**Compact six-axis industrial arm**

**Who needs it**
- Plants that load machine tools and assemble small parts. They run the arms two shifts a day and do their own repairs.

**Work**
- Payload 7 kg, its centre up to 50 mm ahead of the tool face.
- Reach 707 mm, from the first axis to the wrist centre.
- Speeds, axes 1 to 6: 440, 355, 440, 480, 450, 705 °/s.
- Ranges: ±170, −96 to +135, −195 to +65, ±170, ±120, ±360°.
- Repeatability 0.03 mm.
- Forearm at most 140 mm wide, to pass machine doors.
- If power fails, the arm stays where it is, and it knows its position when power returns.

**Fits to**
- Existing pedestals: four M12 threads on a 180 mm square.
- Tools to ISO 9409-1-31.5-4-M5.
- A separate control cabinet, 230 V and 2.5 kW, which is not part of this job.
- Four air lines (5 bar) and eight signal wires (30 V, 0.5 A) must reach the forearm.

**Surroundings**
- Coolant and wash-down: IP67. Ambient 0 to 40 °C.

**Handling and repair**
- At most 60 kg, for two people to lift.
- Motors, wearing parts and cables are changed on the pedestal, with hand tools, within one shift.

**Business**
- 1,000 a year.
- Factory cost of the arm under €8,000.
- We are a machine builder: we machine and assemble, and buy in the rest.
- No single tool may cost more than €15,000.
- Wires are crimped and tested only at our wiring bench, never inside an arm.

## Design

**What 7 kg at full stretch asks**

I split the reach into 30 mm from axis 1 forward to the shoulder, a 340 mm upper arm, and a wrist centre 335 mm ahead of the elbow's axis and 35 mm above it, which is 336.8 mm in a straight line. That makes 706.8 mm. The tool face lies 83 mm beyond the wrist centre, so the load's centre can be 810 mm from the shoulder: 68.7 N × 0.81 m = 56 N m. I estimate the links at 16.1, 4.5, 3.5 and 2.3 kg, with centres 0.14, 0.34, 0.55 and 0.69 m out, which adds 72 N m. Axis 2 must therefore hold about 127 N m.

Repeatability picks the gearing. A planetary box with one arcminute of play would move the wrist 707 × 0.00029 = 0.2 mm, so all six joints get strain wave units with their own crossed roller bearings. Hollow direct-drive motors would make the wiring easy, but the cost aim rules them out. I use catalogue servo motors in three sizes: 750 W on axes 1 and 2, 400 W on axis 3 and 100 W on the rest. Together they are 2.2 kW.

Axis 2 has a size 32 unit of 100:1 with its motor directly on the axis. The unit is rated at 137 N m and the motor gives 2.39 × 100 × 0.7 = 167 N m, so the unit sets the limit. Peak is 333 N m. Twelve M6 screws on a 72 mm circle carry that by friction: 333 / 0.036 / 12 = 0.77 kN each, or 5.1 kN of clamping at a friction of 0.15, well within a class 12.9 screw.

The elbow needs about 47 N m and has 63, from a size 25 unit of 80:1. Axes 4 and 5 see the load 133 mm off their axes, about 9 N m, against 16.8 and 15. Axis 1 lifts nothing. Stretched out, the arm has about 9 kg m² round it, so the 216 N m peak brings it to full speed in about 0.3 s.

Every motor has a spring-applied brake. At the shoulder it holds 3.8 × 100 = 380 N m, three times the weight. Two lithium cells in the base are to keep the encoders' turn counts.

**Drives on one side, wires on the other**

An arm hung on one side of the turret would be simpler to cast, but it would load one bearing sideways and leave no clear way for the wires. I put the upper arm between two cheeks, and do the same at elbow and wrist. Reducers sit on the near side. On the far side a hollow steel journal carries a thin ball bearing and lets the harness through. That bearing floats along its journal, so it doesn't fight the reducer's own. At the shoulder the journal's bore is 102 mm, because the motor's flange is 101.5 mm across its trimmed corners and must come out that way.

An outside hose pack would snag in machine doors, so everything runs inside. Axes 1 and 4 have hollow reducers with acetal sleeves of 31 and 17 mm bore, and their motors stand beside them on belts. On axis 1 the 1.6:1 belt also keeps the reducer's input at 3,670 rpm, slow enough for grease. Units 2 and 3 see nearly 6,000 rpm, too fast for grease at their size, and run in oil.

The harness has about 470 mm free at axis 1, so 170° twists it by 360° a metre. Its leads are loose greased cores without jackets, which can slide on each other. Since nothing may be crimped inside the arm, the harness is made in four sections that join at keyed couplings. No two couplings at one place share a shell.

The forearm's width settles the wrist. A 100 W motor is 80 mm long behind its face and fits across the forearm, with its belt in the near cheek. The next size I use is 108 mm long with a 30 mm shaft, which leaves 2 mm of the 140 for both covers. Motor 6 sits in the wrist body and drives a flat unit directly.

When the arm folds, the forearm's corners sweep a radius of about 76 mm as it rolls, so the upper arm's fork is scooped to 77.5 mm. Urethane buffers stop axes 1 to 3 just past their ranges. On axis 1 a 15 mm lug meets a 20 mm buffer at a radius of 137 mm, which is at about 172.7°.

**Six castings and their covers**

Motors and reducers weigh 20 kg, which leaves 40. The castings come to roughly 20 kg in aluminium and would pass 50 kg in iron. Dies for links of this size break the tooling limit, and their hollow forks need cores anyway. So the six links are sand cast in A356 and then milled. The cast links part along the middle with 1.2° of draft and have 2 mm of stock on machined faces. Links pass each other on machined bosses 0.5 mm apart, with the cast skin at least 1.3 mm further back.

Shafts, hubs and journals are turned from C45. Motor plates and lids are laser cut. Pulleys are turned, and their teeth milled. Of our own pieces, only the urethane buffers and two cable guides get moulds.

Against water, the cast covers and the lids squeeze 0.6 mm nitrile gaskets to 0.5 mm, the round shoulder cover has an O-ring, and lip seals close the joints. The seal of axis 1 runs on a hardened stainless ring shrunk onto the turret, because bare aluminium would wear. The elbow has a port for a leak test.

Heat matters to the fits too. From 20 to 65 °C an aluminium seat grows about 140 × 0.00001 × 45 = 0.06 mm more than the shoulder's bearing, so that bearing goes in 0.07 mm tight.

**Building and repairing it**

Assembly goes up from the base: drive 1, the turret and the main harness, then the upper arm with reducer 2, the elbow, the forearm, and the wrist, which is built on the bench. Pilots centre each link on its reducer, and one diamond pin sets its angle. Covers go on last, then come the leak test and the zero setting with a gauge kept on the base.

Belts 3, 4 and 5 lie behind covers. Motor 2 comes out on the far side, after the harness has been drawn back out of the journal and the reducer's oil sucked out through the middle of its output. The plates of motors 1 and 4 are open forks, so those drives slide off the harness sideways.

Motor 2 takes the shoulder's brake out with it, and without motor 3 or its belt the elbow swings free, so the arm could fall on the fitter. So the tool comes off and the arm is laid to rest first, with the upper arm right back on its buffer and the forearm folded right forward on its own. There the weight presses both joints into their buffers, with about 44 and 12 N m, and neither can drop. The forearm's middle passes 168 mm from the shoulder's axis, where 135 would clear the turret. If a motor is dead, two people bring the arm there by hand, with that brake released from the cabinet: at full stretch its 72 N m are about 110 N at the wrist, besides the gears' friction. If belt 3 has snapped, no brake holds the elbow: everyone stands clear while axis 2 lays the upper arm slowly back, two people then bring the forearm onto its buffer by hand, and only after that does the tool come off. If the brake itself is stuck, the arm is hung from a hand hoist by slings at elbow and wrist before the motor is loosened. The repair manual must put this ahead of all work on motors 2 and 3 and belt 3, and have the tool taken off before motor or belt 4 or 5 frees the wrist.

**Check against the brief**

- **Payload:** not shown yet. The shoulder is the tightest, 127 of 137 N m, too close on estimated link masses. These and the mean torque of fast cycles must be worked out, and the links lightened if the torque passes 137.
- **Reach:** met, 706.8 mm, which is 707 to the millimetre.
- **Speeds:** met at 6,000 rpm, with 450, 360, 450, 480, 479 and 720 °/s. Axis 4 has nothing to spare, so its motor needs a pulley of 29 teeth, not 28, for 497 °/s.
- **Ranges:** met axis by axis, with a reservation. With axis 2 well forward or back, a folded forearm can strike the turret or the base, so the controller must keep it off them. Axes 4 to 6 have no hard stops, so the cables through axes 4 and 5 rely on the controller as well.
- **Repeatability:** not shown. Belt play, gear hysteresis and bending are to be added up against 0.03 mm, then measured.
- **Forearm width:** met, 121 of 140 mm over the accessory bosses.
- **Power failure:** the brakes hold the standing arm, with 152 N m against 47 at the elbow and 28 against 9 on axes 4 and 5. The cells aren't in the model yet; their life at 0.3 mA has to be calculated.
- **Pedestal, tool, cabinet, air and signals:** met by 13.5 mm holes on 180 mm, four M5 on 31.5 mm, four lines with 10 bar fittings and eight wires to a 0.5 A socket. Only the cabinet's 2.5 kW isn't shown: 2.2 kW leaves out losses, so the cycle's draw must be worked out.
- **IP67, 0 to 40 °C and two shifts:** to be tested. I expect motors 1 and 4 to run about 30 K above the castings, so at 95 °C when those reach 65. Whether the encoders stand that, and the reducers' life, must be settled by sums first.
- **Mass:** met, about 50 of 60 kg.
- **Repair on the pedestal:** missed for the base drive and the main harness. The motor's plate and the harness clamp are fastened from below, partly ahead of axis 1 and out of reach past the motor, so the arm must come off to open the bottom lid. Before release the base needs a sealed opening for a hand with key and spanner, since two hexagon posts also hold the plate and the harness must be laid into its grommet. The reach past the harness and the wall's stiffness have to be worked out. The model still lacks this opening. All repairs are still to be timed.
- **Cost and tool limit:** not costed. Quotes must show the €8,000 and €15,000, and a shop plan the 1,000 a year. Catalogue motors, sand castings, one pattern for both forearm covers and few moulds serve them. Seven lip seals moulded to order and four reducers built to order work against them.

Some metal is thin. Under the forearm's cover threads 0.95 mm remains to the fork's cast face. A sand casting can stray by that much, so the cheeks must be thickened there. The front wall of the upper arm's neck lies between two cores, so its thickness depends on how well they are set, and its strength at the worst shift is still to be worked out. First castings get sectioned at both places.

design.py (build123d, millimetres) builds the pieces and their assembly, and ends with product, the parts list, where each made piece names the folder of its shop programs. Its other words: bodies: what moves as one, the first standing still; joins: how the copies of a body hold; cables: drawn only; order: each copy with the way it comes from, and how far; show: about six seconds of the product at work; stands: false if it is held, hung or bolted down; mounted: what a wall, door or bench holds; yearly: how many are made in a year; spec: the ratings, loads, sizes and flows of such a product; tools: tool points with their payload. Part 1 of 5:

FILE: design.py
import math
from bisect import bisect
from functools import cache
from itertools import accumulate
from types import SimpleNamespace as Sizes

from build123d import *


def polar(r, degrees, centre=(0, 0)):
    return centre[0] + r * math.cos(math.radians(degrees)), centre[1] + r * math.sin(math.radians(degrees))


def ring(pcd, count, start=0, centre=(0, 0)):
    return [polar(pcd / 2, start + k * 360 / count, centre) for k in range(count)]


def corners(dx, dy, centre=(0, 0)):
    return [(centre[0] + i * dx / 2, centre[1] + j * dy / 2) for i, j in ((1, 1), (-1, 1), (-1, -1), (1, -1))]


# ======== Sizes

# ---- Skeleton. The robot faces -x. "Near" is the -y side, with the drives; "far" is the +y side, with the harness.
SHOULDER = (-30, 380)  # x and z of axis 2
ARM = 340
ELBOW_RISE = 35
FOREARM = 335
FLANGE = 83  # wrist centre to tool face
POSE = {2: -15, 3: 20, 5: 15}
RANGE = {1: (-170, 170), 2: (-96, 135), 3: (-195, 65), 4: (-170, 170), 5: (-120, 120), 6: (-360, 360)}  # each buffer of axes 1 to 3 touches 1 to 3 degrees further
OVERRUN = 0.3  # degrees that a buffer's track runs on past the range

DRAFT = 1.2  # the cast links part at y = 0
GAP = 0.5  # between the machined faces of two links, and under a cover
RELIEF = 1.3  # a cast face that another link passes lies this far behind its machined boss
GASKET_T = 0.6  # soft nitrile, which the screws squeeze into the gap by 17 %

# ---- Base
SEAM_Z = 210
DRUM_R, DRUM_FOOT_R, DRUM_BAND = 120, 110.5, 20
FOOT, FOOT_H, FOOT_CORNER = 210, 22, 15
ANCHOR_PITCH, ANCHOR_D, ANCHOR_Z, ANCHOR_SPOT = 180, 13.5, 18, 100
FOOT_PINS = [(76, -97), (76, 97)]
FOOT_PAD_L, FOOT_PAD_Y, FOOT_PAD_PITCH, FOOT_PAD_Z = 102, 112, 80, 10
BOX_X, BOX_Y, BOX_Z0, BOX_Z1, BOX_BEVEL = 176, 65, 14, 199, 18
POST_X, POST_PAD_R, POST_Z = 137, 19, 203
GAUGE_X, GAUGE_Z, GAUGE_PAD, GAUGE_Y = 137, 96, (54, 34), 66.5
GAUGE_SCREWS = [(GAUGE_X - 11, GAUGE_Z + 7), (GAUGE_X + 9, GAUGE_Z + 7)]

# ---- Turret
CHEEK_IN, CHEEK_OUT, CHEEK_CREASE = 68, 120, 98
SHOULDER_R, PORT_R, CHEEK_BOSS_R = 80, 61, 81.3
TURRET_LIP_Z, TURRET_FLOOR_Z = 242, 280  # the lip lies a little low, so that the arm meets its buffer first
LUG_X, LUG_W, LUG_Z, LUG_BLEND = -137, 15, 229.5, 12
TURRET_PAD_Z, TURRET_PAD_Y, PAD_PITCH = 239, 123, 30
FAR_JOINT_Y, FAR_LEDGE_Z = 84, 228

# ---- Upper arm, about axis 2 with z toward axis 3
HUB_R, HUB_Y = 80.5, CHEEK_IN - GAP
GATE_FLAT_Z = -81  # under the hub, where the gate is milled off
FORK_IN, FORK_OUT, FORK_FAR, FORK_BOSS_R = 58, 90, 98, 59
OVAL_TOP_R, OVAL_LOW_R, OVAL_LOW = 63, 58, (24, 176)
OVAL = [(0, ARM, OVAL_TOP_R), (-434.5, 172, -400), (*OVAL_LOW, OVAL_LOW_R)]  # x, z, radius; hollow where negative
OVAL_H, OVAL_SLOPE, OVAL_ROUND = 23, 21, 19
OVAL_BOSSES = [(13.5, 270), (13.5 + PAD_PITCH, 270)]
ARM_BUFFERS = [(-10, 91), (21, 89)]
# The fork is scooped for the rolling forearm's corners; angle: of axis 3, with its buffer solid; back, length: how far it reaches behind and ahead of the seam of axis 4; flare: of its run-out
ROLL_SCOOP = Sizes(r=77.5, angle=RANGE[3][1] + 2, back=8, length=48, flare=45, wall=6)

# ---- Elbow housing, about axis 3
HALF_W, HALF_H, EDGE_R = 57, 53, 4  # its section and the forearm's
ROLL_SEAM_X = -111
BELLY_Z = -64
CAP_X, CAP_SLANT, CAP_H = 62, 12, 21  # the cap's joint face crosses z = 0 at CAP_X
ELBOW_W, ELBOW_BOSS_R, ELBOW_BOSS_Y = 54.5, 61, FORK_IN - GAP
ELBOW_BUFFER, ELBOW_PORT, TEST_PORT_SUNK = (-74, 13), (-62, 42), 3.5
ELBOW_PAD_X, ELBOW_PAD_H = -55, 3

# ---- Forearm, about axis 5
FOREARM_L = FOREARM + ROLL_SEAM_X - GAP
NOSE_R, TAPER_X = 43, 118
FOREARM_JOINT_Y, WRIST_GAP, WRIST_BOSS_R, WRIST_BOSS_Y = 48, 41, 30, 38
FOREARM_BOSSES = [(78, -20), (78, 20)]

# ---- Wrist, about axis 5 with the tool toward -x
WRIST_R, WRIST_Y = 41.5, WRIST_BOSS_Y - GAP
COLLAR_R, COLLAR_BACK, COLLAR_FACE, RING_R = 39.4, 43, 52, 40  # the cast collar stays inside the turned ring, to clear the fork
TAIL = (47, 30, 27)  # reach behind axis 5, half width, half height

# ---- Threads: pitch, clearance hole, head diameter
METRIC = {3: (0.5, 3.4, 5.5), 4: (0.7, 4.5, 7), 5: (0.8, 5.5, 8.5), 6: (1, 6.6, 10), 8: (1.25, 9, 13)}
SLIP = 0.03  # taken off a shaft that is pushed into an H7 bore
GRIP = 0.02  # taken off a hole that holds a dowel
DOWEL_LAND, DOWEL_FLANK = 0.3, 30  # of a diamond head: the width of its two lands in diameters, and the degrees by which its flanks fall away
KEY_PLAY = 0.06  # added to the keyway of a pulley: the sliding fit D10 of DIN 6885; the set screw on the key clamps the hub
LIP_RISE, LIP_LEAD = 1.5, 25  # the cone that a seal's lip climbs onto its land: a side, and in degrees
FLOAT = 0.5  # a far bearing finds its own place on its journal
STOCK = 2  # left on a cast face that is machined

# ---- Short servo motors for robots, on the usual 80, 60 and 40 faces, with shaft seal, brake and absolute encoder; z = 0 is the mounting face, the shaft points up
# holds: the brake's N m; end: the thread in the shaft's end
BIG_MOTOR = Sizes(name="750 W motor", watts=750, torque=2.39, holds=3.8, frame=80, flange=8, pilot=70, pcd=90, screws=4, m=6, shaft=19, shaft_l=35, key=6, end=6,
                  stator=48, brake=(70, 88), encoder=(56, 116), socket=6, leads="sockets", grams=2900)
MID_MOTOR = Sizes(name="400 W motor", watts=400, torque=1.27, holds=1.9, frame=60, flange=6.5, pilot=50, pcd=70, screws=4, m=5, shaft=14, shaft_l=30, key=5, end=5,
                  stator=52, brake=(54, 84), encoder=(48, 108), socket=6, leads="sockets", grams=1600)
SMALL_MOTOR = Sizes(name="100 W motor", watts=100, torque=0.32, holds=0.38, frame=40, flange=5, pilot=30, pcd=46, screws=2, m=4, shaft=8, shaft_l=20, key=3, end=3,
                    stator=36, brake=(34, 60), encoder=(32, 80), socket=2.5, leads="sockets", grams=600)
WRIST_MOTOR = Sizes(**vars(SMALL_MOTOR) | dict(name="100 W wrist motor", leads="potted high-flex leads"))  # the wrist has no room for plugs
MOTORS = {1: BIG_MOTOR, 2: BIG_MOTOR, 3: MID_MOTOR, 4: SMALL_MOTOR, 5: SMALL_MOTOR, 6: WRIST_MOTOR}

# ---- Strain wave units with crossed roller bearing; z = 0 is the flange's seat, the output looks up
# Units 1 and 4 have the catalogue's mounting, the others are built to order round stock gear sets; dowel holes, O-ring grooves and back threads are ordered with them.
# Units 2 and 3 run in oil, because their inputs reach 6000 rpm, which is over their limit with grease; the upper half stays air.
# Unit 2 is closed by its adapter, two O-rings and the motor's shaft seal; it is filled up to a screw in the middle of its output, and is sucked empty there.
# Unit 3 is sealed in itself and has two ports beside its pulley, under the near oval cover: with the arm upright the lower one drains it, and with the arm level both are at the oil's level.
# Units 1, 3, 4 and 5 have their own bearing at the input; the wave generators of units 2 and 6 are keyed and screwed to their motors' shafts.
# flange: diameter, thickness (negative: below the seat); bolts, out_bolts, nose_bolts: circle, count, thread; body, back, out: diameter, z of its end; recess: diameter, depth;
# hub: z of the wave generator's end; seal: the lip seal between the two links on this side, as bore, outside, width; grams: housing, output, input
REDUCERS = {
    1: Sizes(size=32, ratio=50, kind="hollow", flange=(147, 11), bolts=(132, 12, 5), body=(115, 21), back=(115, -32.5), out=(97, 25), out_bolts=(72, 12, 5), pin=5,
             bore=36, nose=(54, -39.5), nose_bolts=(45, 6, 4), back_m=5, back_holes=corners(44, 90), oring=(118, 2), grams=(2900, 580, 420)),
    2: Sizes(size=32, ratio=100, kind="cup", flange=(147, 11), bolts=(132, 12, 5), body=(115, 21), back=(115, -26), out=(97, 25), out_bolts=(72, 12, 6), pin=5,
             recess=(50, 3), hub=4, back_recess=73, back_m=4, back_holes=ring(103, 8, 22.5), oring=(118, 2), seal=(97, 148, 4), oil=True, grams=(2400, 700, 330)),
    3: Sizes(size=25, ratio=80, kind="shaft", flange=(108, -8), bolts=(99, 12, 4), body=(88, 24), back=(84, -14), out=(72, 28), out_bolts=(56, 8, 5), pin=4,
             nose=(14, -33), oring=(90, 1.5), seal=(88, 98, 5), oil=True, ports=ring(68, 2), grams=(1090, 380, 180)),
    4: Sizes(size=20, ratio=50, kind="hollow", flange=(95, 8), bolts=(84, 12, 3), body=(74, 15), back=(74, -25.5), out=(62, 23), out_bolts=(46, 8, 4), pin=4,
             bore=21, nose=(34, -31.5), nose_bolts=(27.5, 6, 3), back_m=4, back_holes=corners(24, 54), oring=(76, 1.5), seal=(62, 96, 4), grams=(920, 260, 160)),
    5: Sizes(size=17, ratio=80, kind="flat", flange=(76, 4), bolts=(69, 12, 3), body=(62, 7.3), back=(62, -5.5), out=(54, 11), out_bolts=(44, 8, 3), pin=3,
             recess=(21, 2), ring_bolts=(27, 3, 3), hub=8.5, nose=(6, 26.5), oring=None, seal=(54, 77, 3), grams=(220, 105, 50)),
    6: Sizes(size=17, ratio=50, kind="flat", flange=(80, 3), bolts=(72, 12, 3), body=(62, 13), back=(54, -4), out=(55, 17), out_bolts=(48, 12, 3), pin=3,
             recess=(30, 3), hub=11, back_recess=36, back_m=3, back_holes=ring(45, 4), oring=(60, 1.5), grams=(205, 110, 50)),
}
DECK_Z, DECK_T = 197, 12  # where the first five flanges seat
SEAT_2, SEAT_3, SEAT_4, SEAT_5 = 42, 74, -92, 27
ADAPTER_H = {2: 10, 6: 7}
END_SCREW = {2: 16, 6: 8}  # their lengths
OIL_SCREW = Sizes(m=14, pitch=1.5, thread=12, collar=(19, 3), ring=(18, 1.5), socket=(8, 7))  # DIN 908, with its copper ring; socket: the thread whose key it takes, depth
DRAIN_SCREW, PORT_DEPTH = Sizes(m=8, pitch=1, thread=8, collar=(12, 3), ring=(11.5, 1), socket=(5, 5)), 11
ADAPTER_RING, FLANGE_RING = (75, 1.5), (27, 1.5)  # O-rings, on both faces of adapter 2 and under the tool flange
FACE_GROOVE = (2, 1.15)  # their room: width, depth

# ---- HTD belts; driven: teeth on the reducer, drive: teeth on the motor; z: the middle of the belt on the reducer's axis; pulley: the width over both pulleys' flanges; face: the teeth's length
# groove: the radius of its bottom, its depth and the radius at the tips, as for 5M and 3M pulleys to JB/T 7512.2; the 5M bottom is 0.04 over its 1.56
HTD = {5: Sizes(pld=0.57, back=1.0, tooth=(1.45, 2.0), groove=(1.6, 2.16, 0.48), flange=1.5, m=4, set_l=6),
       3: Sizes(pld=0.38, back=0.8, tooth=(0.88, 1.15), groove=(0.91, 1.28, 0.3), flange=1.2, m=3, set_l=5)}
FLANK, TOPPING = 7, 0.1  # degrees by which each flank of a groove opens; left on the blank's radius, for the cutter to take off the tips
BELTS = {
    1: Sizes(pitch=5, width=15, teeth=75, driven=48, drive=30, pulley=18.5, face=17, z=-42.5, plate=7.94, post=20, sunk=4.4, screw=12),
    3: Sizes(pitch=5, width=15, teeth=96, driven=30, drive=30, pulley=18.5, face=17, z=-23.75, plate=6.35),
    4: Sizes(pitch=3, width=9, teeth=70, driven=42, drive=28, pulley=11.5, face=9.5, z=-41.8, plate=6.35, post=25, sunk=0, screw=20),
    5: Sizes(pitch=3, width=6, teeth=110, driven=26, drive=28, pulley=8.5, face=7.3, z=22.25, plate=4.76),
}
END_WASHER = (3.2, 12, 1)  # screwed to the end of motor 4's shaft, which lies flush with its pulley
SLOT = 3  # a motor plate's travel, to tension its belt
PLATE_3_SLOTS, PLATE_5_SLOTS = corners(26, 78), corners(34, 62)
MOTOR_5_Y = 33.5

# ---- Hollow journals opposite the drives: y of the flange's seat and of the bearing's shoulder; bearing and seal as bore, outside, width; play: added to a pilot bore that is too wide for the boring head
# grip: taken off the bearing's seat, so that the aluminium still holds it at 65 C; cold, 60 % of it closes the raceway, which the C4 play allows
JOURNALS = {
    2: Sizes(seat=79, shoulder=44, bearing=(110, 140, 16), series=6822, seal=(115, 140, 7), bore=102, flange=(136, 5), bolts=(126, 8, 4), screw=10, play=0.12, grip=0.07, grams=500),
    3: Sizes(seat=72, shoulder=40, bearing=(65, 85, 10), series=6813, seal=(70, 85, 7), bore=56, flange=(90, 5), bolts=(80, 6, 4), screw=12, play=0, grip=0.05, grams=130),
    5: Sizes(seat=44.5, shoulder=26, bearing=(40, 52, 7), series=6808, seal=(42, 52, 4), bore=32, flange=(60, 3), bolts=(50, 4, 3), screw=8, grip=0.03, grams=33),
}

# ---- Inside the links
TURRET_SEAL = (200, 216, 8)
SKIRT = Sizes(d=194, z=DECK_Z + 1.5, grip=0.09)  # the seal ring is shrunk onto it
TURRET_WALL, TURRET_DECK_Z, TURRET_MOUTH = 8, 232, 86
HUB_SEAT_Y, HUB_SPIGOT, HUB_FLANGE, HUB_BOLTS, HUB_WEB = 86, 94, (118, 8), (106, 12, 5), 15
ROLL_POSTS = ring(32, 2, 90)
SLEEVES = {1: Sizes(d=34, bore=31, length=95, flange=60, screws=ring(50, 3, 90)), 4: Sizes(d=19.5, bore=17, length=95, flange=38, screws=ROLL_POSTS)}
ARM_WEB, ELBOW_WEB = 16, 13  # under the flanges of reducers 2 and 4
JOURNAL_PAD = JOURNALS[3].flange[0] + 6  # in the arm's far cheek; it is faced right across, so that no thin rim stands round the flange
ELBOW_WALL, ELBOW_HUB_Y = 6, 38
RIM, RIM_LAND = 8.5, 12  # the faces that covers seal on, and the lands that keep them wide round the screws
FOREARM_WALL_X, WEB_PLUG = 211, Sizes(d=55, x=69, width=8)
SUNK_5 = 3.2  # the screw heads of output 5 lie under its pulley and belt
INPUT_BEARING = (8, 16, 5)  # 688, pressed onto the input shaft of axis 5; too small to be tight in both seats, it is bonded into the centring ring
CENTRING = Sizes(d=35, lip=1, bond=0.02)

# ---- Covers and plates
COVER_WALL, COVER_SEAT, NOTCH = 3.3, 3.5, 8  # the screws' heads lie in notches, this far above the joint
ROUND_COVER = Sizes(inner=114, outer=124, screws=ring(80, 4, 60), post=20, oring=(118, 2), groove=(1, 3.7), sunk=4.3, ring=(3.5, 6, 1))
OVAL_SCREWS = [(-53.5, 363), (-44.5, 283), (-32.5, 213), (-12.5, 137), (69.5, 148.5), (72, 224), (63, 301), (48.5, 372.5)]
LEDGE_SCREWS = [(x, 235) for x in (-62, 0, 62)]
SHOULDER_SCREWS = [*(polar(76, angle, SHOULDER) for angle in range(-5, 200, 40)), (-80, 290), *LEDGE_SCREWS, (66, 290)]
FOREARM_SCREWS = [(-39, 0), *((x, side * z) for x, z in ((28, 41), (118, 48), (208, 48)) for side in (1, -1))]
CAP_SIZE, CAP_MIDDLE, CAP_TOP = (2 * ELBOW_W, 155), 12.3, (64, 92, 18, 6)  # the top's width, length, corner and place
CAP_SCREWS = corners(96, 142, (0, CAP_MIDDLE))
REAR_PLATE_T = 4.76
REAR_CORNERS = [(side * y, z) for y, z in ((59.5, 21), (42, 193.5)) for side in (1, -1)]
REAR_SILL = [(side * 35, 19.5) for side in (1, -1)]  # motor 1 passes between their lands
REAR_FLUSH = [*REAR_SILL, *((side * 59.5, z) for z in (62, 118, 160) for side in (1, -1)), (0, 193.5)]  # countersunk screws, which keep the gasket squeezed between the corners
REAR_SCREWS = REAR_CORNERS + REAR_FLUSH
SOCKET_Z = 90
SOCKET = Sizes(flange=(113, 43), body=(93, 39), height=28, behind=12, cut_out=(86, 35), mouth=(83, 31), depth=12, seal=2, screws=corners(103, 32, (0, SOCKET_Z)))  # heavy-duty housing, size 16 B
AIR_INLETS = [(y, 48) for y in (-27, -9, 9, 27)]
BOARD = Sizes(size=(92, 56), corner=2, z=152, t=1.6, holes=corners(84, 48), post=8, plug=(0, -21), cells=(-1, 17), pegs=(46.5, 12))
BASE_EARTH, TURRET_EARTH, ELBOW_EARTH, FOREARM_EARTH = (158, 44, 34), (66, 264), (0, 72), (72, 5)  # each on a machined face behind a cover
TERMINAL = Sizes(t=0.8, length=16, barrel=4, washer=(4.3, 8, 0.5))
# Plates on posts that hold the harness at axes 1 and 4; eye: where the grommet lies, away from the axis; grommet: its bore, rim and height; slit: the leads go in and out there
CLAMP = Sizes(post=30, t=3.04, eye=(-78, 0), hole=34, slit=12, grommet=(28, 42, 9))
ROLL_CLAMP = Sizes(posts={"elbow": 50, "forearm": 20}, t=3.04, eye=(18, 19.5), hole=21, slit=6, grommet=(17, 25, 9))
# Moulded guides that turn with the leads inside the journals of axes 2 and 5; their heights are the link's y
SHOULDER_GUIDE = Sizes(r=50.4, wall=2, draft=0.5, low=41, top=85.5, post=50, screws=[polar(45, angle) for angle in (-15, 90, 195)], lug=(7.2, 3), shield=36.3, shield_end=20, shield_top=82)
WRIST_GUIDE = Sizes(r=15.2, wall=1.8, draft=0.8, seat=25.3, floor=2.5, horn_y=48.2, top=52.8, horns=[(10, side * 14) for side in (1, -1)], horn_d=20, screws=ring(20, 2, 90), window=12, ledge=20.5)
WRIST_GROMMET = Sizes(d=28, y=33.3, height=6, holes=[(4, (0, 2.6)), (3.5, (0, -2.6))])
TIE = Sizes(width=3.6, t=1.2, head=(6, 4))
# A plug in its socket, at each place where the harness parts; no two at one place have the same shell, so none can be plugged wrongly; ears: the pitch of its screws
COUPLINGS = {
    "Base power coupling": Sizes(size=(48, 12), length=32, ears=60, name="power connector with flange, 36 poles, earth first, 250 V 10 A", finish="white plastic", grams=30),
    "Base signal coupling": Sizes(size=(36, 12), length=32, ears=60, name="signal connector with flange, screened, 48 poles, 30 V 1 A", finish="black plastic", grams=22),
    "Arm power coupling": Sizes(size=(24, 12), length=32, name="power connector, 21 poles, earth first, 250 V 3 A", finish="white plastic", grams=12),
    "Arm signal coupling": Sizes(size=(24, 8), length=32, name="signal connector, screened, 30 poles, 30 V 1 A", finish="black plastic", grams=9),
    "Air coupling": Sizes(size=(20, 20), length=32, name="pneumatic multi-connector for four 4 mm tubes, 10 bar", finish="grey plastic", grams=18),
    "Lead coupling": Sizes(size=(9, 10), length=22, name="power connector, 6 poles, earth first, 250 V 3 A", finish="white plastic", grams=3),
    "Encoder coupling": Sizes(size=(12, 7), length=22, name="signal connector, screened, 8 poles, 30 V 1 A", finish="black plastic", grams=3),
}
BASE_COUPLINGS = Sizes(y=46.5, z=86, post=30, ear=(8, 3))  # on posts on the connector plate, so that they come out with it
COUPLING_PLATE = Sizes(t=1.52, edges=(-19, 25), start=32, length=70)  # under the arm's saddle, and measured from its middle
WRIST_COUPLINGS_Y = 15  # tied under motor 5
BOTTOM_LID = Sizes(d=176, t=4.76, sunk=9, mouth=150, screws=ring(164, 12, 15))
FLOOR_LID = Sizes(d=108, t=4.76, z=275, mouth=TURRET_MOUTH, screws=ring(98, 8, 22.5))
CABLE_WINDOW = Sizes(size=(40, 28), at=(-46, 254))  # in the turret's far cheek
PORT_X, PORT_Z = 172, 51.5
PORT_PLATE = Sizes(size=(52, 40), t=3.04, window=(40, 24), screws=corners(44, 32), signal=(-10, 0), air=corners(11, 12, (10, 0)))
# Under motor 4
BELLY_PLATE = Sizes(x=5, z=BELLY_Z + 2, size=(84, 93), t=3.04, window=(54, 62), screws=corners(72, 80), flush=[*ring(72, 2), *ring(80, 2, 90)], land=(13, 9))
SADDLE = Sizes(span=42, height=13, width=10, t=1.52, pitch=58, length=68)
SADDLES = {"turret": (-14, 275, FAR_JOINT_Y, 20), "arm": (12, 250, 69, 90)}  # x, z, the y of their seats and the angle at which the harness passes
# Screwed fittings: thread, the hexagon's flats and height, a round collar above it, and the bore, which goes through unless it has a depth
FITTINGS = {
    "Air inlet": Sizes(name="push-in pneumatic bulkhead union M8 x 1, 4 mm tube, 10 bar", m=8, pitch=1, thread=8, flats=10, height=4, collar=(8, 6), bore=4, finish="nickel"),
    "Air port": Sizes(name="pneumatic bulkhead port M6 x 0.75, 4 mm tube, 10 bar", m=6, pitch=0.75, thread=7, flats=8, height=2, collar=(7, 1.5), bore=4, finish="nickel"),
    "Signal socket": Sizes(name="circular panel socket M12, 8 poles, 30 V 0.5 A, with cap", m=12, pitch=1, thread=7, flats=16, height=2, collar=(14, 8), bore=0, finish="nickel"),
    "Test plug": Sizes(name="self-closing leak test port M6 with sealing ring", m=6, pitch=1, thread=7, flats=8, height=3, collar=(6, 2.5), bore=4, depth=4, finish="nickel"),
}
# Thread, length: flats, stud, metal; the thick aluminium ones carry the heat of motors 1 and 4
STANDOFFS = {(3, 8): (5.5, 4, "steel"), (3, 20): (5.5, 8, "steel"), (3, 30): (5.5, 4, "steel"), (3, 50): (5.5, 6, "steel"),
             (4, 25): (10, 8, "aluminium"), (5, 20): (12, 8, "aluminium"), (5, 30): (8, 16, "steel")}
BUFFER = Sizes(d=17, height=12, seat=5, bush=13, lip=(14.5, 1.2))  # a urethane ring on a steel bush
POST = Sizes(seat=(30, 5), buffer=(20, 8), bush=12)  # all buffers are of hard urethane, 95 Shore A
MARK = 2.4  # each axis has a slot this wide on both its links, and stands at zero when the gauge lies in the two
SAW_D = 25
SAWN_MARKS = {"upper arm": (-61, ARM + OVAL_TOP_R + 10.5), "forearm": (39, -NOSE_R - 11), "wrist": (36, -WRIST_R - 10.5)}  # y and z of the slitting saw


# ======== Ways of drawing

UP = (Align.CENTER, Align.CENTER, Align.MIN)
CUT = Mode.SUBTRACT
MIDDLE = [(0, 0)]


def tan(degrees):
    return math.tan(math.radians(degrees))


def bolts(circle, centre=(0, 0)):
    """The places on a bolt circle (diameter, count, thread); they straddle the x axis, where the dowel stands."""
    return ring(circle[0], circle[1], 180 / circle[1], centre)


def near(y):
    """The plane y before the middle, facing -y; its axes are x and z."""
    return Plane.XZ.offset(y)


def far(y):
    """The plane y behind the middle, facing +y; its axes are x and -z."""
    return Plane((0, y, 0), (1, 0, 0), (0, 1, 0))


def flip(points):
    return [(x, -z) for x, z in points]


def level(z, up=1):
    return Plane((0, 0, z), (1, 0, 0), (0, 0, up))


def across(x, way=1, z=0):
    """The plane at x facing along way, about the height z; its second axis is z."""
    return Plane((x, 0, z), (0, way, 0), (way, 0, 0))


def band(circles, inset=0):
    """The face inside a band laid anticlockwise round circles (x, y, radius); it passes outside those of negative radius."""
    circles = [((x, y), r - inset) for x, y, r in circles]
    normals = []
    for (a, ra), (b, rb) in zip(circles, circles[1:] + circles[:1]):
        normals.append(math.degrees(math.atan2(b[1] - a[1], b[0] - a[0]) + math.asin((ra - rb) / math.dist(a, b))) - 90)
    edges = []
    for k, (centre, r) in enumerate(circles):
        start, end = normals[k - 1], normals[k]
        sweep = (end - start) % 360 - 360 * (r < 0)
        after, r_after = circles[(k + 1) % len(circles)]
        edges.append(Edge.make_three_point_arc(*(polar(r, start + sweep * t, centre) for t in (0, 0.5, 1))))
        edges.append(Edge.make_line(polar(r, end, centre), polar(r_after, end, after)))
    return Face(Wire(edges))


def rounded(points):
    """The face of a polygon whose corners (x, y, radius) are rounded, or chamfered where the size is negative."""
    with BuildSketch() as sketch:
        with BuildLine():
            Polyline(*[p[:2] for p in points], close=True)
        make_face()
        for x, y, *r in points:
            if r and r[0]:
                (fillet if r[0] > 0 else chamfer)(sketch.vertices().sort_by_distance((x, y, 0))[0], abs(r[0]))
    face = sketch.face()
    return face if face.normal_at().Z > 0 else -face


def oblong(length, width, r=0, centre=(0, 0)):
    return rounded([(*p, r) for p in corners(length, width, centre)])


def stadium(a, b, r):
    return band([(*a, r), (*b, r)])


def disc(d, centre=(0, 0)):
    return Face(Wire.make_circle(d / 2, Plane((*centre, 0))))


def bow(centre, r, start, end, half):
    """A curved slot with round ends."""
    arcs = [[polar(r + side * half, start + (end - start) * t, centre) for t in (0, 0.5, 1)] for side in (1, -1)]
    tips = polar(half, start - 90, polar(r, start, centre)), polar(half, end + 90, polar(r, end, centre))
    return Face(Wire([Edge.make_three_point_arc(*p) for p in (arcs[0], (arcs[0][2], tips[1], arcs[1][2]), arcs[1][::-1], (arcs[1][0], tips[0], arcs[0][0]))]))


def on(plane, u=0, v=0):
    """The same plane about another of its points."""
    return Plane(plane.from_local_coords((u, v, 0)), plane.x_dir, plane.z_dir)


def prism(face, plane, height, taper=0):
    """A face drawn on a plane and raised from it, with draft if there is a taper."""
    placed = plane * face
    return Solid.extrude_taper(placed, plane.z_dir * height, taper) if taper else Solid.extrude(placed, plane.z_dir * height)


def drafted(face, half, edge=0):
    """A side outline drawn both ways from the parting, with draft and rounded edges."""
    with BuildPart() as slab:
        add(prism(face, near(0), half, DRAFT))
        if edge:
            fillet(slab.faces().sort_by(Axis.Y)[0].edges(), edge)
        mirror(about=Plane.XZ)
    return slab.part


def trough(face, half, edge):
    """A side outline drawn square to both sides, with rounded edges: the room between two cheeks."""
    solid = prism(face, near(-half), 2 * half)
    return solid.fillet(edge, [e for f in solid.faces().filter_by(Axis.Y) for e in f.edges()])


def turned(profile, plane=Plane.XY):
    """A profile of (radius, height) points, each with a corner radius if need be, spun about the plane's normal."""
    return plane * Solid.revolve(Plane.XZ * rounded(profile), 360, Axis.Z)


def pegs(plane, points, d, height, taper=0):
    """Round bosses that rise from a plane; they sink into it if the height is negative."""
    way = plane.z_dir * math.copysign(1, height)
    feet = [Plane(plane.from_local_coords(p), plane.x_dir, way) for p in points]
    if taper:
        return [Solid.make_cone(d / 2, d / 2 - abs(height) * tan(taper), abs(height), foot) for foot in feet]
    return [Solid.make_cylinder(d / 2, abs(height), foot) for foot in feet]


def flowing(rows, outline, count=24):
    """Outlines at even steps along a smooth curve through rows of sizes; a loft through uneven ones bulges."""
    for _ in range(3):
        cuts = [tuple(p + (q - p) * t for p, q in zip(a, b)) for a, b in zip(rows, rows[1:]) for t in (0.25, 0.75)]
        rows = [rows[0], *cuts[1:-1], rows[-1]]
    shapes = [outline(*row) for row in rows]
    run = [0, *accumulate(sum((q - p).length for p, q in zip(a, b)) for a, b in zip(shapes, shapes[1:]))]
    for k in range(count):
        s = run[-1] * k / (count - 1)
        i = min(bisect(run, s), len(run) - 1) - 1
        yield [p + (q - p) * ((s - run[i]) / (run[i + 1] - run[i])) for p, q in zip(shapes[i], shapes[i + 1])]


# ======== Machined features. Each is cut into the piece being built, from a plane that faces out of the metal, and is listed for the programmer.

FEATURES = []


def feature(kind, name, plane, points, profile, **sizes):
    FEATURES.append(Sizes(kind=kind, name=name, plane=plane, points=points, **sizes))
    with Locations(plane), Locations(*points):
        add(turned([(0, profile[0][1]), *profile]), mode=CUT)


def tapped(name, plane, points, m, depth, through=False, pitch=None, above=0.5, spare=2.5):
    """Threaded holes; a blind one is drilled deeper by its spare pitches and ends in the drill's point."""
    pitch = pitch or METRIC[m][0]
    core, floor = (m - pitch) / 2, depth + spare * pitch
    end = [(0, -depth)] if through else [(core, -depth), (core, -floor), (0, -floor - core * tan(20))]
    feature("tap", name, plane, points, [(m / 2, above), (m / 2, -depth), *end], m=m, pitch=pitch, depth=depth, through=through, above=above, spare=spare)


def drilled(name, plane, points, d, depth, through=True, ream=False, above=0.5):
    end = (0, -depth) if through else (0, -depth - d / 2 * tan(20))
    feature("ream" if ream else "drill", name, plane, points, [(d / 2, above), (d / 2, -depth), end], d=d, depth=depth, through=through, above=above)


def sunk(name, plane, points, d, depth, above=0.5):
    """Flat-bottomed counterbores."""
    feature("sink", name, plane, points, [(d / 2, above), (d / 2, -depth), (0, -depth)], d=d, depth=depth, above=above)


def countersunk(name, plane, points, m, depth):
    """Clearance holes for flush screws to ISO 10642."""
    r, head = METRIC[m][1] / 2, 1.12 * m
    feature("drill", name, plane, points, [(head + 0.5, 0.5), (r, r - head), (r, -depth), (0, -depth)], d=2 * r, depth=depth, through=True, above=0.5, countersink=2 * head)


def bored(name, plane, d, depth, centre=(0, 0), cored=0, lead=0, above=0.5, slope=45):
    """A round pocket, opened up from a cored hole; with a lead-in, at that slope to its axis, it is a close fit."""
    mouth = [(d / 2 + lead + above * tan(slope), above), (d / 2, -lead / tan(slope))] if lead else [(d / 2, above)]
    feature("bore", name, plane, [centre], [*mouth, (d / 2, -depth), (0, -depth)], d=d, depth=depth, cored=cored, lead=lead, above=above, slope=slope)


def grooved(name, plane, oring):
    """The face groove of an O-ring (bore, cord)."""
    r, (width, depth) = sum(oring) / 2, FACE_GROOVE
    FEATURES.append(Sizes(kind="groove", name=name, plane=plane, r=r, depth=depth))
    add(turned(corners(width, depth + 0.5, (r, (0.5 - depth) / 2)), plane), mode=CUT)


def saw_plane(link):
    """The front side of a link's sawn zero slot, about the middle of the saw."""
    y, z = SAWN_MARKS[link]
    return on(across(-MARK / 2, -1), -y, z)


def sawn(link):
    add(pegs(saw_plane(link), [(0, 0)], SAW_D, -MARK), mode=CUT)


def milled(name, plane, outlines, depth, above=0.5):
    """Pockets and slots of any outline."""
    FEATURES.append(Sizes(kind="pocket", name=name, plane=plane, outlines=outlines, depth=depth, above=above))
    add([prism(outline, plane.offset(-depth), depth + above) for outline in outlines], mode=CUT)


def spun(profile):
    """The turned body of a piece about z, from its half section (radius, z, and a radius or chamfer)."""
    FEATURES.append(Sizes(kind="turn", section=rounded(profile)))
    revolve(Plane.XZ * FEATURES[-1].section, Axis.Z)


def blanked(outline, thickness):
    """The flat body of a piece that is cut from sheet."""
    FEATURES.append(Sizes(kind="blank", outline=outline, thickness=thickness))
    extrude(outline, thickness, dir=(0, 0, 1))


# ======== Skins: the outer shape of each link


def drum_radius(z):
    return DRUM_FOOT_R + (DRUM_R - DRUM_FOOT_R) * min(z / (SEAM_Z - DRUM_BAND), 1)


def box_section(inset=0, r=6):
    y, z0, z1, bevel = BOX_Y - inset, BOX_Z0 + inset, BOX_Z1 - inset, BOX_BEVEL - inset / 2
    crown = y * tan(DRAFT) * (not inset)
    side = [(y, z0, r / 2), (y, z1 - bevel, r), (y - bevel, z1, r)]
    return rounded(([(0, z0 - crown)] if crown else []) + side + ([(0, z1 + crown)] if crown else []) + [(-a, b, c) for a, b, c in side[::-1]])


@cache
def base_skin():
    half, crown, waist = FOOT / 2, FOOT / 2 * tan(DRAFT), drum_radius(FOOT_H + 7) - 0.2
    plan = rounded([(half + crown, 0), (half, half, FOOT_CORNER), (-half, half, FOOT_CORNER), (-half - crown, 0), (-half, -half, FOOT_CORNER), (half, -half, FOOT_CORNER)])
    with BuildPart() as foot:
        add(prism(plan, level(0), 40))
        add([prism(oblong(FOOT_PAD_L + 1, 90), side(half - 10), FOOT_PAD_Y - half + 10, 3) for side in (near, far)])
        add(turned([(0, 0), (160, 0), (160, FOOT_H - 2), (waist, FOOT_H + 0.5, 6), (waist - 1, 38), (0, 38)]), mode=Mode.INTERSECT)
    with BuildPart() as skin:
        add(turned([(0, 0), (DRUM_FOOT_R, 0), (DRUM_R, SEAM_Z - DRUM_BAND), (DRUM_R, SEAM_Z - GAP), (0, SEAM_Z - GAP)]))
        add(prism(box_section(), across(60), BOX_X - 60))
        fillet([e for e in skin.edges(Select.NEW) if abs(e.center().Y) > BOX_Y - 1 and e.length > 100], 6)
        add(foot.part)
        add(drafted(oblong(26, 12, 2, (98, FOOT_H - 1)), BOX_Y + 4, 1.5))
        add(turned([(0, 0), (POST_PAD_R + 5, 0), (POST_PAD_R, POST_Z - BOX_Z1 + 2), (0, POST_Z - BOX_Z1 + 2)], on(level(BOX_Z1 - 2), POST_X)))
        add(prism(oblong(*GAUGE_PAD, 5, (GAUGE_X, GAUGE_Z)), near(BOX_Y - 1), GAUGE_Y - BOX_Y + 1, 20))
    return skin.part


@cache
def turret_swell(wall=0, z0=SEAM_Z):
    """The near half of the turret's outer surface: the drum, which flows into the cone round the shoulder."""
    wires = []
    for angle in (0, 14, 28, 40, 50, 58, 65, 71, 76, 81, 86):
        chord, y = polar(DRUM_R - wall, angle)
        r = PORT_R - 1.3 * wall + (CHEEK_OUT - y) * (SHOULDER_R - PORT_R) / (CHEEK_OUT - CHEEK_CREASE)
        late = (angle / 86) ** 3
        front, rear = 195 + 35 * late, -45 * late  # where the outline leaves the cone
        a, b = polar(r, rear, SHOULDER), polar(r, front, SHOULDER)
        wires.append(near(y) * Wire([
            Edge.make_three_point_arc(a, polar(r, (front + rear) / 2, SHOULDER), b),
            Edge.make_bezier(b, polar(28, front + 90, b), (-chord, 295), (-chord, 245)),
            Edge.make_line((-chord, 245), (-chord, z0)), Edge.make_line((-chord, z0), (chord, z0)), Edge.make_line((chord, z0), (chord, 262)),
            Edge.make_bezier((chord, 262), (chord, 305), polar(28, rear - 90, a), a)]))
    return Solid.make_loft(wires)


def turret_profile(inset=0):
    """The turret from the side, at the parting: round at the shoulder, scooped in front, sloping behind."""
    return band([(*SHOULDER, SHOULDER_R + CHEEK_CREASE * tan(DRAFT)), (-146, 290, -60), (-150, 205, 25), (-150, 170, 25), (150, 170, 25), (150, 205, 25), (104, 290, -30)], inset)


@cache
def turret_outside():
    with BuildPart() as skin:
        add(turret_swell())
        add(prism(turret_profile(), near(0), CHEEK_OUT + 1, DRAFT), mode=Mode.INTERSECT)
        mirror(about=Plane.XZ)
    return skin.part


def turret_floor(wall=0):
    """It falls away to front and back, so that water runs off and the arm is still clear of it when its buffers are solid."""
    lip, top, rear = TURRET_LIP_Z - wall, TURRET_FLOOR_Z - wall, FLOOR_LID.z - 1 - wall
    return rounded([(-200, lip), (-96 + wall / 2, lip, 10), (-58 + wall / 2, top, 25), (54 - wall / 8, rear, 25), (200, rear - 20), (200, 500), (-200, 500)])


def buffer_track(centre, buffers, swing):
    """The way that buffers go as their link turns through swing (anticlockwise); its ends stop them."""
    angles = [math.degrees(math.atan2(z, x)) for x, z in buffers]
    return bow(centre, math.hypot(*buffers[0]), min(angles) + swing[0] - OVERRUN, max(angles) + swing[1] + OVERRUN, BUFFER.d / 2 + 1)


def fork_bosses(centre, r, y, stock=0):
    """The machined faces inside a fork, round its axis."""
    return pegs(near(y - stock), [centre], 2 * r, stock + RELIEF + 1) + pegs(far(y - stock), flip([centre]), 2 * r, stock + RELIEF + 1)


@cache
def turret_gap(stock=0):
    room = trough(turret_floor(), CHEEK_IN + RELIEF, 6) + prism(buffer_track(SHOULDER, ARM_BUFFERS, RANGE[2]), near(CHEEK_IN - 10), 11 + BUFFER.height)
    return room.cut(*fork_bosses(SHOULDER, CHEEK_BOSS_R, CHEEK_IN, stock), *pegs(level(FLOOR_LID.z + STOCK), [(0, 0)], FLOOR_LID.d + 1, -6))


def stop_lug(low=SEAM_Z - 1):
    """Its flanks blend into the drum."""
    flank = [(LUG_X, LUG_W / 2), (-DRUM_R - 0.5, LUG_W / 2, LUG_BLEND), (*polar(DRUM_R - 1, 165),), (-110, 30)]
    plan = rounded(flank + [(x, -y, *r) for x, y, *r in flank[::-1]])
    blend = prism(plan, level(low), LUG_Z + 3 - low) & drafted(rounded([(LUG_X + 3, low), (-110, low), (-110, LUG_Z + 2), (LUG_X + 3, LUG_Z - 1)]), 40)
    return drafted(rounded([(LUG_X, low), (-112, low), (-112, LUG_Z + 6), (LUG_X, LUG_Z)]), LUG_W / 2) + blend


def blended_pad(ends, r, plane, height, blend):
    """An oblong pad whose top lies on a plane; its foot, a height below, flares out with a radius."""
    rise = [(r, 0), *((r + 0.2 + blend + x, blend - height + z) for x, z in (polar(blend, angle) for angle in (190, 215, 240, 262)))]
    return Solid.make_loft([plane.offset(z) * stadium(*ends, radius).outer_wire() for radius, z in rise], True)


def turret_fittings():
    """The stop lug and the accessory pad."""
    return [stop_lug(), blended_pad([(side * PAD_PITCH / 2, TURRET_PAD_Z) for side in (1, -1)], 8.2, near(TURRET_PAD_Y), 7.5, 6)]


# The neck's outline at the parting: x, z, how much of the corner's rounding it takes, and the angle on the oval's lower end that it flows into.
NECK = [(-36.5, 166, 0.1, 188), (-37, 150, 0.45, 200), (-37, 130, 0.85, 213), (-37.5, 110, 1, 225), (-40, 91, 1, 235), (-47, 74, 1.1, 244), (-54, 55, 1.1, 252),
        (-38, 30, 0.5, 260), (15, 22, 0, 270), (52, 14, -0.6, 281), (75, 20, -1, 290), (81.5, 46, -1, 300), (83, 80, -1, 311), (83.3, 110, -0.9, 323), (83.6, 136, -0.55, 336), (83.9, 160, -0.15, 350)]
# Sections from the parting outward: y, the corner's rounding, and the share of the way from the neck to the oval. The far side is deeper, for the harness.
NEAR_FLOW = [(0, 0, 0), (22, 0.5, 0), (40, 1, 0), (53, 3, 0), (61, 12, 0.02), (62.5, 20, 0.2), (63.5, 22, 0.47), (65.5, 22, 0.77), (74, 22, 0.95), (FORK_OUT, 22, 1)]

FAR_FLOW = [(0, 0, 0), (24, 0.5, 0), (46, 1, 0), (59, 2, 0), (63.5, 8, 0.02), (64.5, 14, 0.22), (65.3, 16, 0.5), (66.5, 16, 0.8), (74, 16, 0.97), (FORK_FAR, 16, 1)]


def arm_half(flow, side):
    rim = band(OVAL).outer_wire()
    marks = [k / 42 for k in range(42) if rim.position_at(k / 42).Y > OVAL_LOW[1]]
    marks.sort(key=lambda t: math.atan2(rim.position_at(t).Y - OVAL_LOW[1], rim.position_at(t).X - OVAL_LOW[0]))
    upper = [(rim.position_at(t), rim.tangent_at(t).cross(Vector(0, 0, 1))) for t in marks]

    def outline(y, corner, share):
        grow = (1 - y / flow[-1][0]) * FORK_FAR * tan(DRAFT)
        points = [p + outward * grow for p, outward in upper]
        for x, z, part, angle in NECK:
            neck, oval = Vector(x + corner * part, z), Vector(polar(OVAL_LOW_R + grow, angle, OVAL_LOW))
            points.append(neck + (oval - neck) * share)
        return [Vector(p.X, side * y, p.Y) for p in points]

    return Solid.make_loft([Wire([Edge.make_spline(points, periodic=True, parameters=list(range(len(points) + 1)))]) for points in flowing(flow, outline)])


@cache
def arm_outside():
    with BuildPart() as skin:
        add([arm_half(NEAR_FLOW, -1), arm_half(FAR_FLOW, 1)])
        add(turned([(0, -HUB_Y), (HUB_R, -HUB_Y), (HUB_R + HUB_Y * tan(DRAFT), 0), (HUB_R, HUB_Y), (0, HUB_Y)], Plane((0, 0, 0), (0, 0, -1), (0, -1, 0))))
        add(prism(buffer_pad(), near(52), HUB_Y - 52, 8))
    return skin.part


def buffer_pad():
    return rounded([(-27, 66), (37, 60), (34, 101, 8), (-22, 105, 8)])


def fork_floor(wall=0):
    """Its low front edge and its hollow clear the turret's lug when the arm leans right forward"""
    return [(-40 + wall, 141 - wall / 2, 12), (-19 + wall, 182 - wall / 3, 12 + wall), (-14 + wall * 0.9, 221 - wall, 22 - wall), (54 - wall / 2, 221 - wall, 25)]


def roll_scoop(wall=0):
    """The room in which the forearm rolls when it is folded right forward."""
    scoop, r = ROLL_SCOOP, ROLL_SCOOP.r + wall
    seam = Plane(Location((0, 0, ARM), (0, -scoop.angle, 0)) * across(ROLL_SEAM_X, -1, ELBOW_RISE).location)
    end = -scoop.back - (scoop.r - FORK_IN) / tan(scoop.flare)
    return turned([(0, end), (FORK_IN + wall, end), (r, -scoop.back, 20 + wall), (r, scoop.length), (0, scoop.length)], seam)


@cache
def arm_gap(stock=0):
    """Its floor falls steeply behind, where the forearm rolls when it is folded right back"""
    room = trough(rounded([(-100, 128), *fork_floor(), (110, 160), (110, 450), (-100, 450)]), FORK_IN + RELIEF, 8) + roll_scoop()
    return (room + prism(buffer_track((0, ARM), [ELBOW_BUFFER], RANGE[3]), near(FORK_IN - 10), 11 + BUFFER.height)).cut(*fork_bosses((0, ARM), FORK_BOSS_R, FORK_IN, stock))


def dome(face, plane, height, slope, r, top=None):
    """A cover's shape: its outline drawn in by a slope, or to a top outline, with the top edge rounded."""
    solid = Solid.make_loft([plane * face.outer_wire(), plane.offset(height) * top.outer_wire()], True) if top else prism(face, plane, height, slope)
    return solid.fillet(r, solid.faces().sort_by(Axis(plane.origin, plane.z_dir))[-1].edges())


def cap_plane(out=0):
    """The slanted joint face of the elbow cap; its axes are y and up the slant."""
    normal = Vector(math.cos(math.radians(CAP_SLANT)), 0, math.sin(math.radians(CAP_SLANT)))
    return Plane((CAP_X, 0, 0), (0, 1, 0), normal).offset(out)


def elbow_profile(inset=0, front=ROLL_SEAM_X, rear=100):
    top, low = ELBOW_RISE + HALF_H - inset, ELBOW_RISE - HALF_H + inset
    return rounded([(front, top), (front, low), (-80 + inset / 2, low, 10 if inset > 0 else 18), (-51 + inset / 2, BELLY_Z + inset, 24 - inset), (rear, BELLY_Z + inset), (rear, top)])


@cache
def elbow_outside():
    """The housing as cast, before its front and its slanted back are cut."""
    with BuildPart() as skin:
        add(drafted(elbow_profile(-0.6, ROLL_SEAM_X - 15), ELBOW_W, EDGE_R))
        add([turned([(0, 0), (ELBOW_BOSS_R + 2, 0), (ELBOW_BOSS_R, 4), (0, 4)], Plane((0, side * (ELBOW_BOSS_Y - 4), 0), (0, 0, 1), (0, side, 0))) for side in (1, -1)])
        add(prism(stadium(ELBOW_BUFFER, (-50, 9), 14.5), near(ELBOW_W - 1), ELBOW_BOSS_Y - ELBOW_W + 1, 25))
        add(prism(oblong(16, 16, 3, (0, ELBOW_BOSS_R + 1)), near(ELBOW_W - 1), ELBOW_BOSS_Y - ELBOW_W + 1, 20))
        add(blended_pad([(ELBOW_PAD_X, side * PAD_PITCH / 2) for side in (1, -1)], 10, level(ELBOW_RISE + HALF_H + ELBOW_PAD_H), ELBOW_PAD_H + 0.3, 2.5))
    return skin.part


def forearm_profile(inset=0, rear=FOREARM_L):
    h = HALF_H - inset
    slope = math.degrees(math.atan2(HALF_H, TAPER_X) - math.asin(NOSE_R / math.hypot(HALF_H, TAPER_X)))
    a, b = polar(NOSE_R - inset, 90 + slope), polar(NOSE_R - inset, -90 - slope)
    knee = a[0] + (h - a[1]) / tan(slope)
    points = [b, (knee, -h), (rear, -h), (rear, h), (knee, h), a]
    face = Face(Wire([Edge.make_three_point_arc(a, (inset - NOSE_R, 0), b), *(Edge.make_line(p, q) for p, q in zip(points, points[1:]))]))
    return face.fillet_2d(60 - inset, [v for v in face.vertices() if abs(v.X - knee) < 0.01])


def fork_web(wall=0):
    return [(80 + wall, -56), (71 + wall, -36, 10), (60 + wall, -12, 10), (60 + wall, 12, 10), (71 + wall, 36, 10), (80 + wall, 56)]


@cache
def forearm_gap():
    """The wrist's room: the cheeks thicken toward the web, which slopes back above and below for the output ring."""
    with BuildPart() as gap:
        add(prism(rounded([(-70, -56), *fork_web(), (-70, 56)]), near(-WRIST_GAP), 2 * WRIST_GAP))
        add(prism(rounded([(-75, -WRIST_GAP), (44, -WRIST_GAP), (84, -29), (84, 29), (44, WRIST_GAP), (-75, WRIST_GAP)]), level(-60), 120), mode=Mode.INTERSECT)
        add([turned([(0, 0), (WRIST_BOSS_R + 5, 0), (WRIST_BOSS_R, WRIST_GAP - WRIST_BOSS_Y), (0, WRIST_GAP - WRIST_BOSS_Y)], side(-WRIST_GAP)) for side in (near, far)], mode=CUT)
    return gap.part


def forearm_outside(stock=0):
    return drafted(forearm_profile(-0.6, FOREARM_L + 10), FOREARM_JOINT_Y + stock)


@cache
def wrist_skin():
    with BuildPart() as skin:
        add(turned([(0, -WRIST_Y), (WRIST_R, -WRIST_Y), (WRIST_R + WRIST_Y * tan(DRAFT), 0), (WRIST_R, WRIST_Y), (0, WRIST_Y)], near(0)))
        add(drafted(oblong(TAIL[0] + 10, 2 * TAIL[2], 8, (TAIL[0] / 2 - 5, 0)), TAIL[1], 4))
        add(turned([(0, 5), (COLLAR_R - 4, 5), (COLLAR_R - 4, COLLAR_BACK - 3), (COLLAR_R, COLLAR_BACK), (COLLAR_R, COLLAR_FACE), (0, COLLAR_FACE)], across(0, -1)))
        add(drafted(rounded([(-COLLAR_BACK - 2, 25), (-31, 25), (-31, COLLAR_R + 0.3, 2), (-COLLAR_BACK - 2, COLLAR_R + 0.3)]), 10, 1))
    return skin.part


# ======== Where the drives lie, each in the link that holds its reducer's flange

SEATS = {
    1: level(DECK_Z),
    2: near(SEAT_2),
    3: Plane((0, -SEAT_3, ARM), (OVAL_LOW[0], 0, OVAL_LOW[1] - ARM), (0, 1, 0)),
    4: Plane((SEAT_4, 0, ELBOW_RISE), (0, 0, -1), (-1, 0, 0)),
    5: near(SEAT_5),
    6: across(-COLLAR_FACE, -1),
}
OUTPUT_Z = DECK_Z + REDUCERS[1].out[1]
FOREARM_SEAT_X = FOREARM + SEAT_4 - REDUCERS[4].out[1]


def turned_over(plane):
    return Plane(plane.origin, plane.x_dir, -plane.z_dir)


def pitch_radius(belt, teeth):
    return teeth * belt.pitch / (2 * math.pi)


def belt_span(belt):
    """The distance between the pulleys, and the angle in radians at which the runs close in."""
    big, small, span = pitch_radius(belt, belt.driven), pitch_radius(belt, belt.drive), 100
    for _ in range(20):
        lean = math.asin((big - small) / span)
        span = (belt.teeth * belt.pitch - big * (math.pi + 2 * lean) - small * (math.pi - 2 * lean)) / (2 * math.cos(lean))
    return span, lean


SPAN = {axis: belt_span(belt)[0] for axis, belt in BELTS.items()}
MOTOR_FACES = {
    1: on(SEATS[1].offset(REDUCERS[1].back[1] - BELTS[1].post - BELTS[1].plate), SPAN[1]),
    2: SEATS[2].offset(REDUCERS[2].back[1] - ADAPTER_H[2]),
    3: turned_over(on(SEATS[3], SPAN[3])),
    4: on(SEATS[4].offset(REDUCERS[4].back[1] - BELTS[4].post - BELTS[4].plate), SPAN[4]),
    5: on(near(MOTOR_5_Y), SPAN[5]),
    6: SEATS[6].offset(REDUCERS[6].back[1] - ADAPTER_H[6]),
}
SHOULDER_GUIDE_Y = MOTOR_FACES[2].origin.Y + SHOULDER_GUIDE.post


def room_for_reducer(axis, plane, depth):
    """The pocket round a reducer's flange; its mouth takes the lip seal."""
    unit = REDUCERS[axis]
    bored(f"room for reducer {axis}", plane, unit.seal[1], depth, cored=unit.back[0] - 2 * STOCK, lead=0.5)


def seat_reducer(axis, plane, web, cored, thread=None):
    """The pilot bore and the threads that take a reducer's flange; they are blind where water can reach the flange."""
    unit = REDUCERS[axis]
    bored(f"pilot of reducer {axis}", plane, (unit.body if unit.flange[1] < 0 else unit.back)[0], web + 1, cored=cored, lead=0.5)
    tapped(f"reducer {axis} flange", plane, bolts(unit.bolts), unit.bolts[2], thread or web, through=not thread)


def bolt_to_output(axis, plane, wall):
    """Screw holes and the dowel hole for a reducer's output."""
    unit = REDUCERS[axis]
    drilled(f"output {axis} screws", plane, bolts(unit.out_bolts), METRIC[unit.out_bolts[2]][1], wall)
    drilled(f"output {axis} dowel", plane, [(unit.out_bolts[0] / 2, 0)], unit.pin - GRIP, wall, ream=True)


def seat_journal(axis, centre, wall, d, recess):
    """The flange's seat, the pilot bore and the threads that take a journal in a far cheek."""
    journal = JOURNALS[axis]
    plane = on(far(journal.seat), *flip([centre])[0])
    bored("seat of the journal", plane.offset(recess), d, recess, cored=journal.seal[0] - 2 * STOCK)
    bored("pilot of the journal", plane, journal.seal[0] + journal.play, wall + 1, cored=journal.seal[0] - 2 * STOCK, lead=0.5)
    tapped("journal flange", plane, bolts(journal.bolts), journal.bolts[2], journal.screw - journal.flange[1] + 1.2)


def seat_bearing(axis, face_y):
    journal = JOURNALS[axis]
    bored("bearing and seal seat", far(face_y), journal.bearing[1] - journal.grip, face_y - journal.shoulder, cored=journal.bearing[1] - 2 * STOCK, lead=0.5)


def saddle_holes(where):
    x, z, _, angle = SADDLES[where]
    return flip(ring(SADDLE.pitch, 2, angle + 90, (x, z)))


# ======== The six cast links


@cache
def base_room():
    """The core: drum, bottom mouth, deck hole and connector box"""
    wall, deck, hole = 8, DECK_Z - DECK_T, REDUCERS[1].back[0] / 2 - STOCK
    recess, mouth, ledge = TURRET_SEAL[1] / 2 - STOCK, BOTTOM_LID.mouth / 2, BOTTOM_LID.sunk + 10
    with BuildPart() as room:
        add(turned([(0, -8), (mouth, -8), (mouth, ledge), (drum_radius(ledge) - wall, ledge, 6), (drum_radius(deck) - wall, deck, 6), (hole, deck), (hole, DECK_Z + STOCK),
                    (recess, DECK_Z + STOCK, 2), (recess, SEAM_Z + 8), (0, SEAM_Z + 8)]))
        add(prism(oblong(2 * BOX_Y - 12, deck - BOX_Z0 - 7, 8, (0, (deck + BOX_Z0 + 5) / 2)), across(60), 62))
        add(prism(box_section(6, 8), across(120), BOX_X - 130))
        add(prism(rear_opening(), across(BOX_X - 12), 20))
        add(prism(oblong(70, 20, 6, (0, BOX_Z0 + 14)), across(56), 66))  # a dip under motor 1
        add(pegs(level(BOX_Z1), [(POST_X, 0)], 26, -17, 8), mode=CUT)
        add(prism(oblong(30, 30, 7, (BASE_EARTH[1] + 7, BASE_EARTH[2] - 7)), across(BASE_EARTH[0] + STOCK), -18), mode=CUT)
    return room.part


def rear_opening():
    side = [(BOX_Y - 11, BOX_Z0 + 6, 5), (BOX_Y - 11, BOX_Z1 - 23, 5), (BOX_Y - 23, BOX_Z1 - 11, 5)]
    return pierced(rounded(side + [(-y, z, r) for y, z, r in side[::-1]]), *(disc(RIM_LAND, p) for p in REAR_SILL))


def make_base():
    with BuildPart() as base:
        add(base_skin())
        add(base_room(), mode=CUT)
        bored("recess of the lid", level(0, -1), BOTTOM_LID.d + 2, BOTTOM_LID.sunk, cored=BOTTOM_LID.mouth)
        tapped("lid", level(BOTTOM_LID.sunk, -1), BOTTOM_LID.screws, 3, 5.5)
        drilled("anchor bolts M12", level(0, -1), corners(ANCHOR_PITCH, ANCHOR_PITCH), ANCHOR_D, FOOT_H + 1)
        drilled("locating pins", level(0, -1), FOOT_PINS, 6, FOOT_H + 1, ream=True)
        add(pegs(level(ANCHOR_Z), anchor_spots(), ANCHOR_SPOT, 10), mode=CUT)
        bored("seal bore and deck", level(SEAM_Z - GAP), TURRET_SEAL[1], SEAM_Z - GAP - DECK_Z, cored=REDUCERS[1].back[0] - 2 * STOCK, lead=1)
        seat_reducer(1, SEATS[1], DECK_T, REDUCERS[1].back[0] - 2 * STOCK)
        tapped("stop post", level(POST_Z), [(POST_X, 0)], 8, 14)
        tapped("connector plate", across(BOX_X), REAR_SCREWS, 3, 6)
        sunk("seat of the earth terminal", across(BASE_EARTH[0] + STOCK), [BASE_EARTH[1:]], 18, STOCK)
        tapped("earth screw", across(BASE_EARTH[0]), [BASE_EARTH[1:]], 4, 8)
        for side, z in ((near, FOOT_PAD_Z), (far, -FOOT_PAD_Z)):
            tapped("side pad", side(FOOT_PAD_Y), [(-FOOT_PAD_PITCH / 2, z), (FOOT_PAD_PITCH / 2, z)], 8, 10)
            drilled("side pad pin", side(FOOT_PAD_Y), [(0, z)], 3, 5, through=False)
        tapped("gauge plate", near(GAUGE_Y), GAUGE_SCREWS, 3, 4.5)
        milled("zero slot", near(DRUM_R), [stadium((-3, SEAM_Z - 6), (-3, SEAM_Z + 2), MARK / 2)], 2.5)
    return base.part


def anchor_spots():
    """Where the side-and-face cutter stands that sinks the foot's corners."""
    return ring(2 * (DRUM_R - 6) + ANCHOR_SPOT, 4, 45)


@cache
def turret_room():
    """The core: the floor's cable room, the hollow near cheek and their mouths"""
    wall, floor = TURRET_WALL, TURRET_DECK_Z + STOCK
    with BuildPart() as room:
        add(turret_swell(wall, floor - 6))
        add(prism(turret_profile(wall + 1.5), near(-1), CHEEK_OUT), mode=Mode.INTERSECT)
        mirror(about=Plane.XZ)
        split(bisect_by=far(FAR_JOINT_Y - 9), keep=Keep.BOTTOM)
        add(pegs(far(FAR_JOINT_Y - 8), [*flip(LEDGE_SCREWS), saddle_holes("turret")[1]], 10, -3.5, 15), mode=CUT)  # they keep the lowest threads of cover and saddle blind
        add(trough(turret_floor(wall), CHEEK_IN + 10, 10), mode=CUT)
        add(pegs(near(CHEEK_IN), [SHOULDER], 216, HUB_SEAT_Y + STOCK - CHEEK_IN), mode=CUT)
        add(turned([(0, floor - 7), (112, floor - 7), (62, floor), (0, floor)]), mode=CUT)  # the whole arm stands on this floor: 12 thick at the pilot's edge, 15 beyond it
        add(pegs(level(FLOOR_LID.z), [(0, 0)], FLOOR_LID.d + 4, -12, 12), mode=CUT)
        add(pegs(level(FLOOR_LID.z - 14), [(0, 0)], TURRET_MOUTH - 2 * STOCK, 26))
        add(pegs(level(OUTPUT_Z - 8), [(0, 0)], SLEEVES[1].d - 2 * STOCK, 24))
        add(prism(cable_window(), far(60), FAR_JOINT_Y - 50))
        add(pegs(near(CHEEK_IN - 8), [SHOULDER], HUB_SPIGOT - 2 * STOCK, 36))
        add(pegs(near(100), [SHOULDER], 2 * (PORT_R - STOCK), 28))
    return room.part


def cable_window(grow=0):
    return oblong(*(size + 2 * grow for size in CABLE_WINDOW.size), 10 + grow, *flip([CABLE_WINDOW.at]))


def turret_underside(stock=0):
    """The skirt that carries the seal ring, and the hollow over the reducer"""
    r, low = (SKIRT.d + SKIRT.grip) / 2 + stock, SKIRT.z - stock
    skirt = turned([(0, low), (r, low, 0 if stock else -0.5), (r, SEAM_Z + 1), (0, SEAM_Z + 1)])
    return skirt, turned([(0, low - 8), (90, low - 8), (90, OUTPUT_Z - 5, 4), (0, OUTPUT_Z - 5)])


def far_cover_room(stock=0):
    return prism(rounded([(-130, -FAR_LEDGE_Z), (-130, -480), (130, -480), (130, -FAR_LEDGE_Z)]), far(FAR_JOINT_Y + stock), 50, -DRAFT)
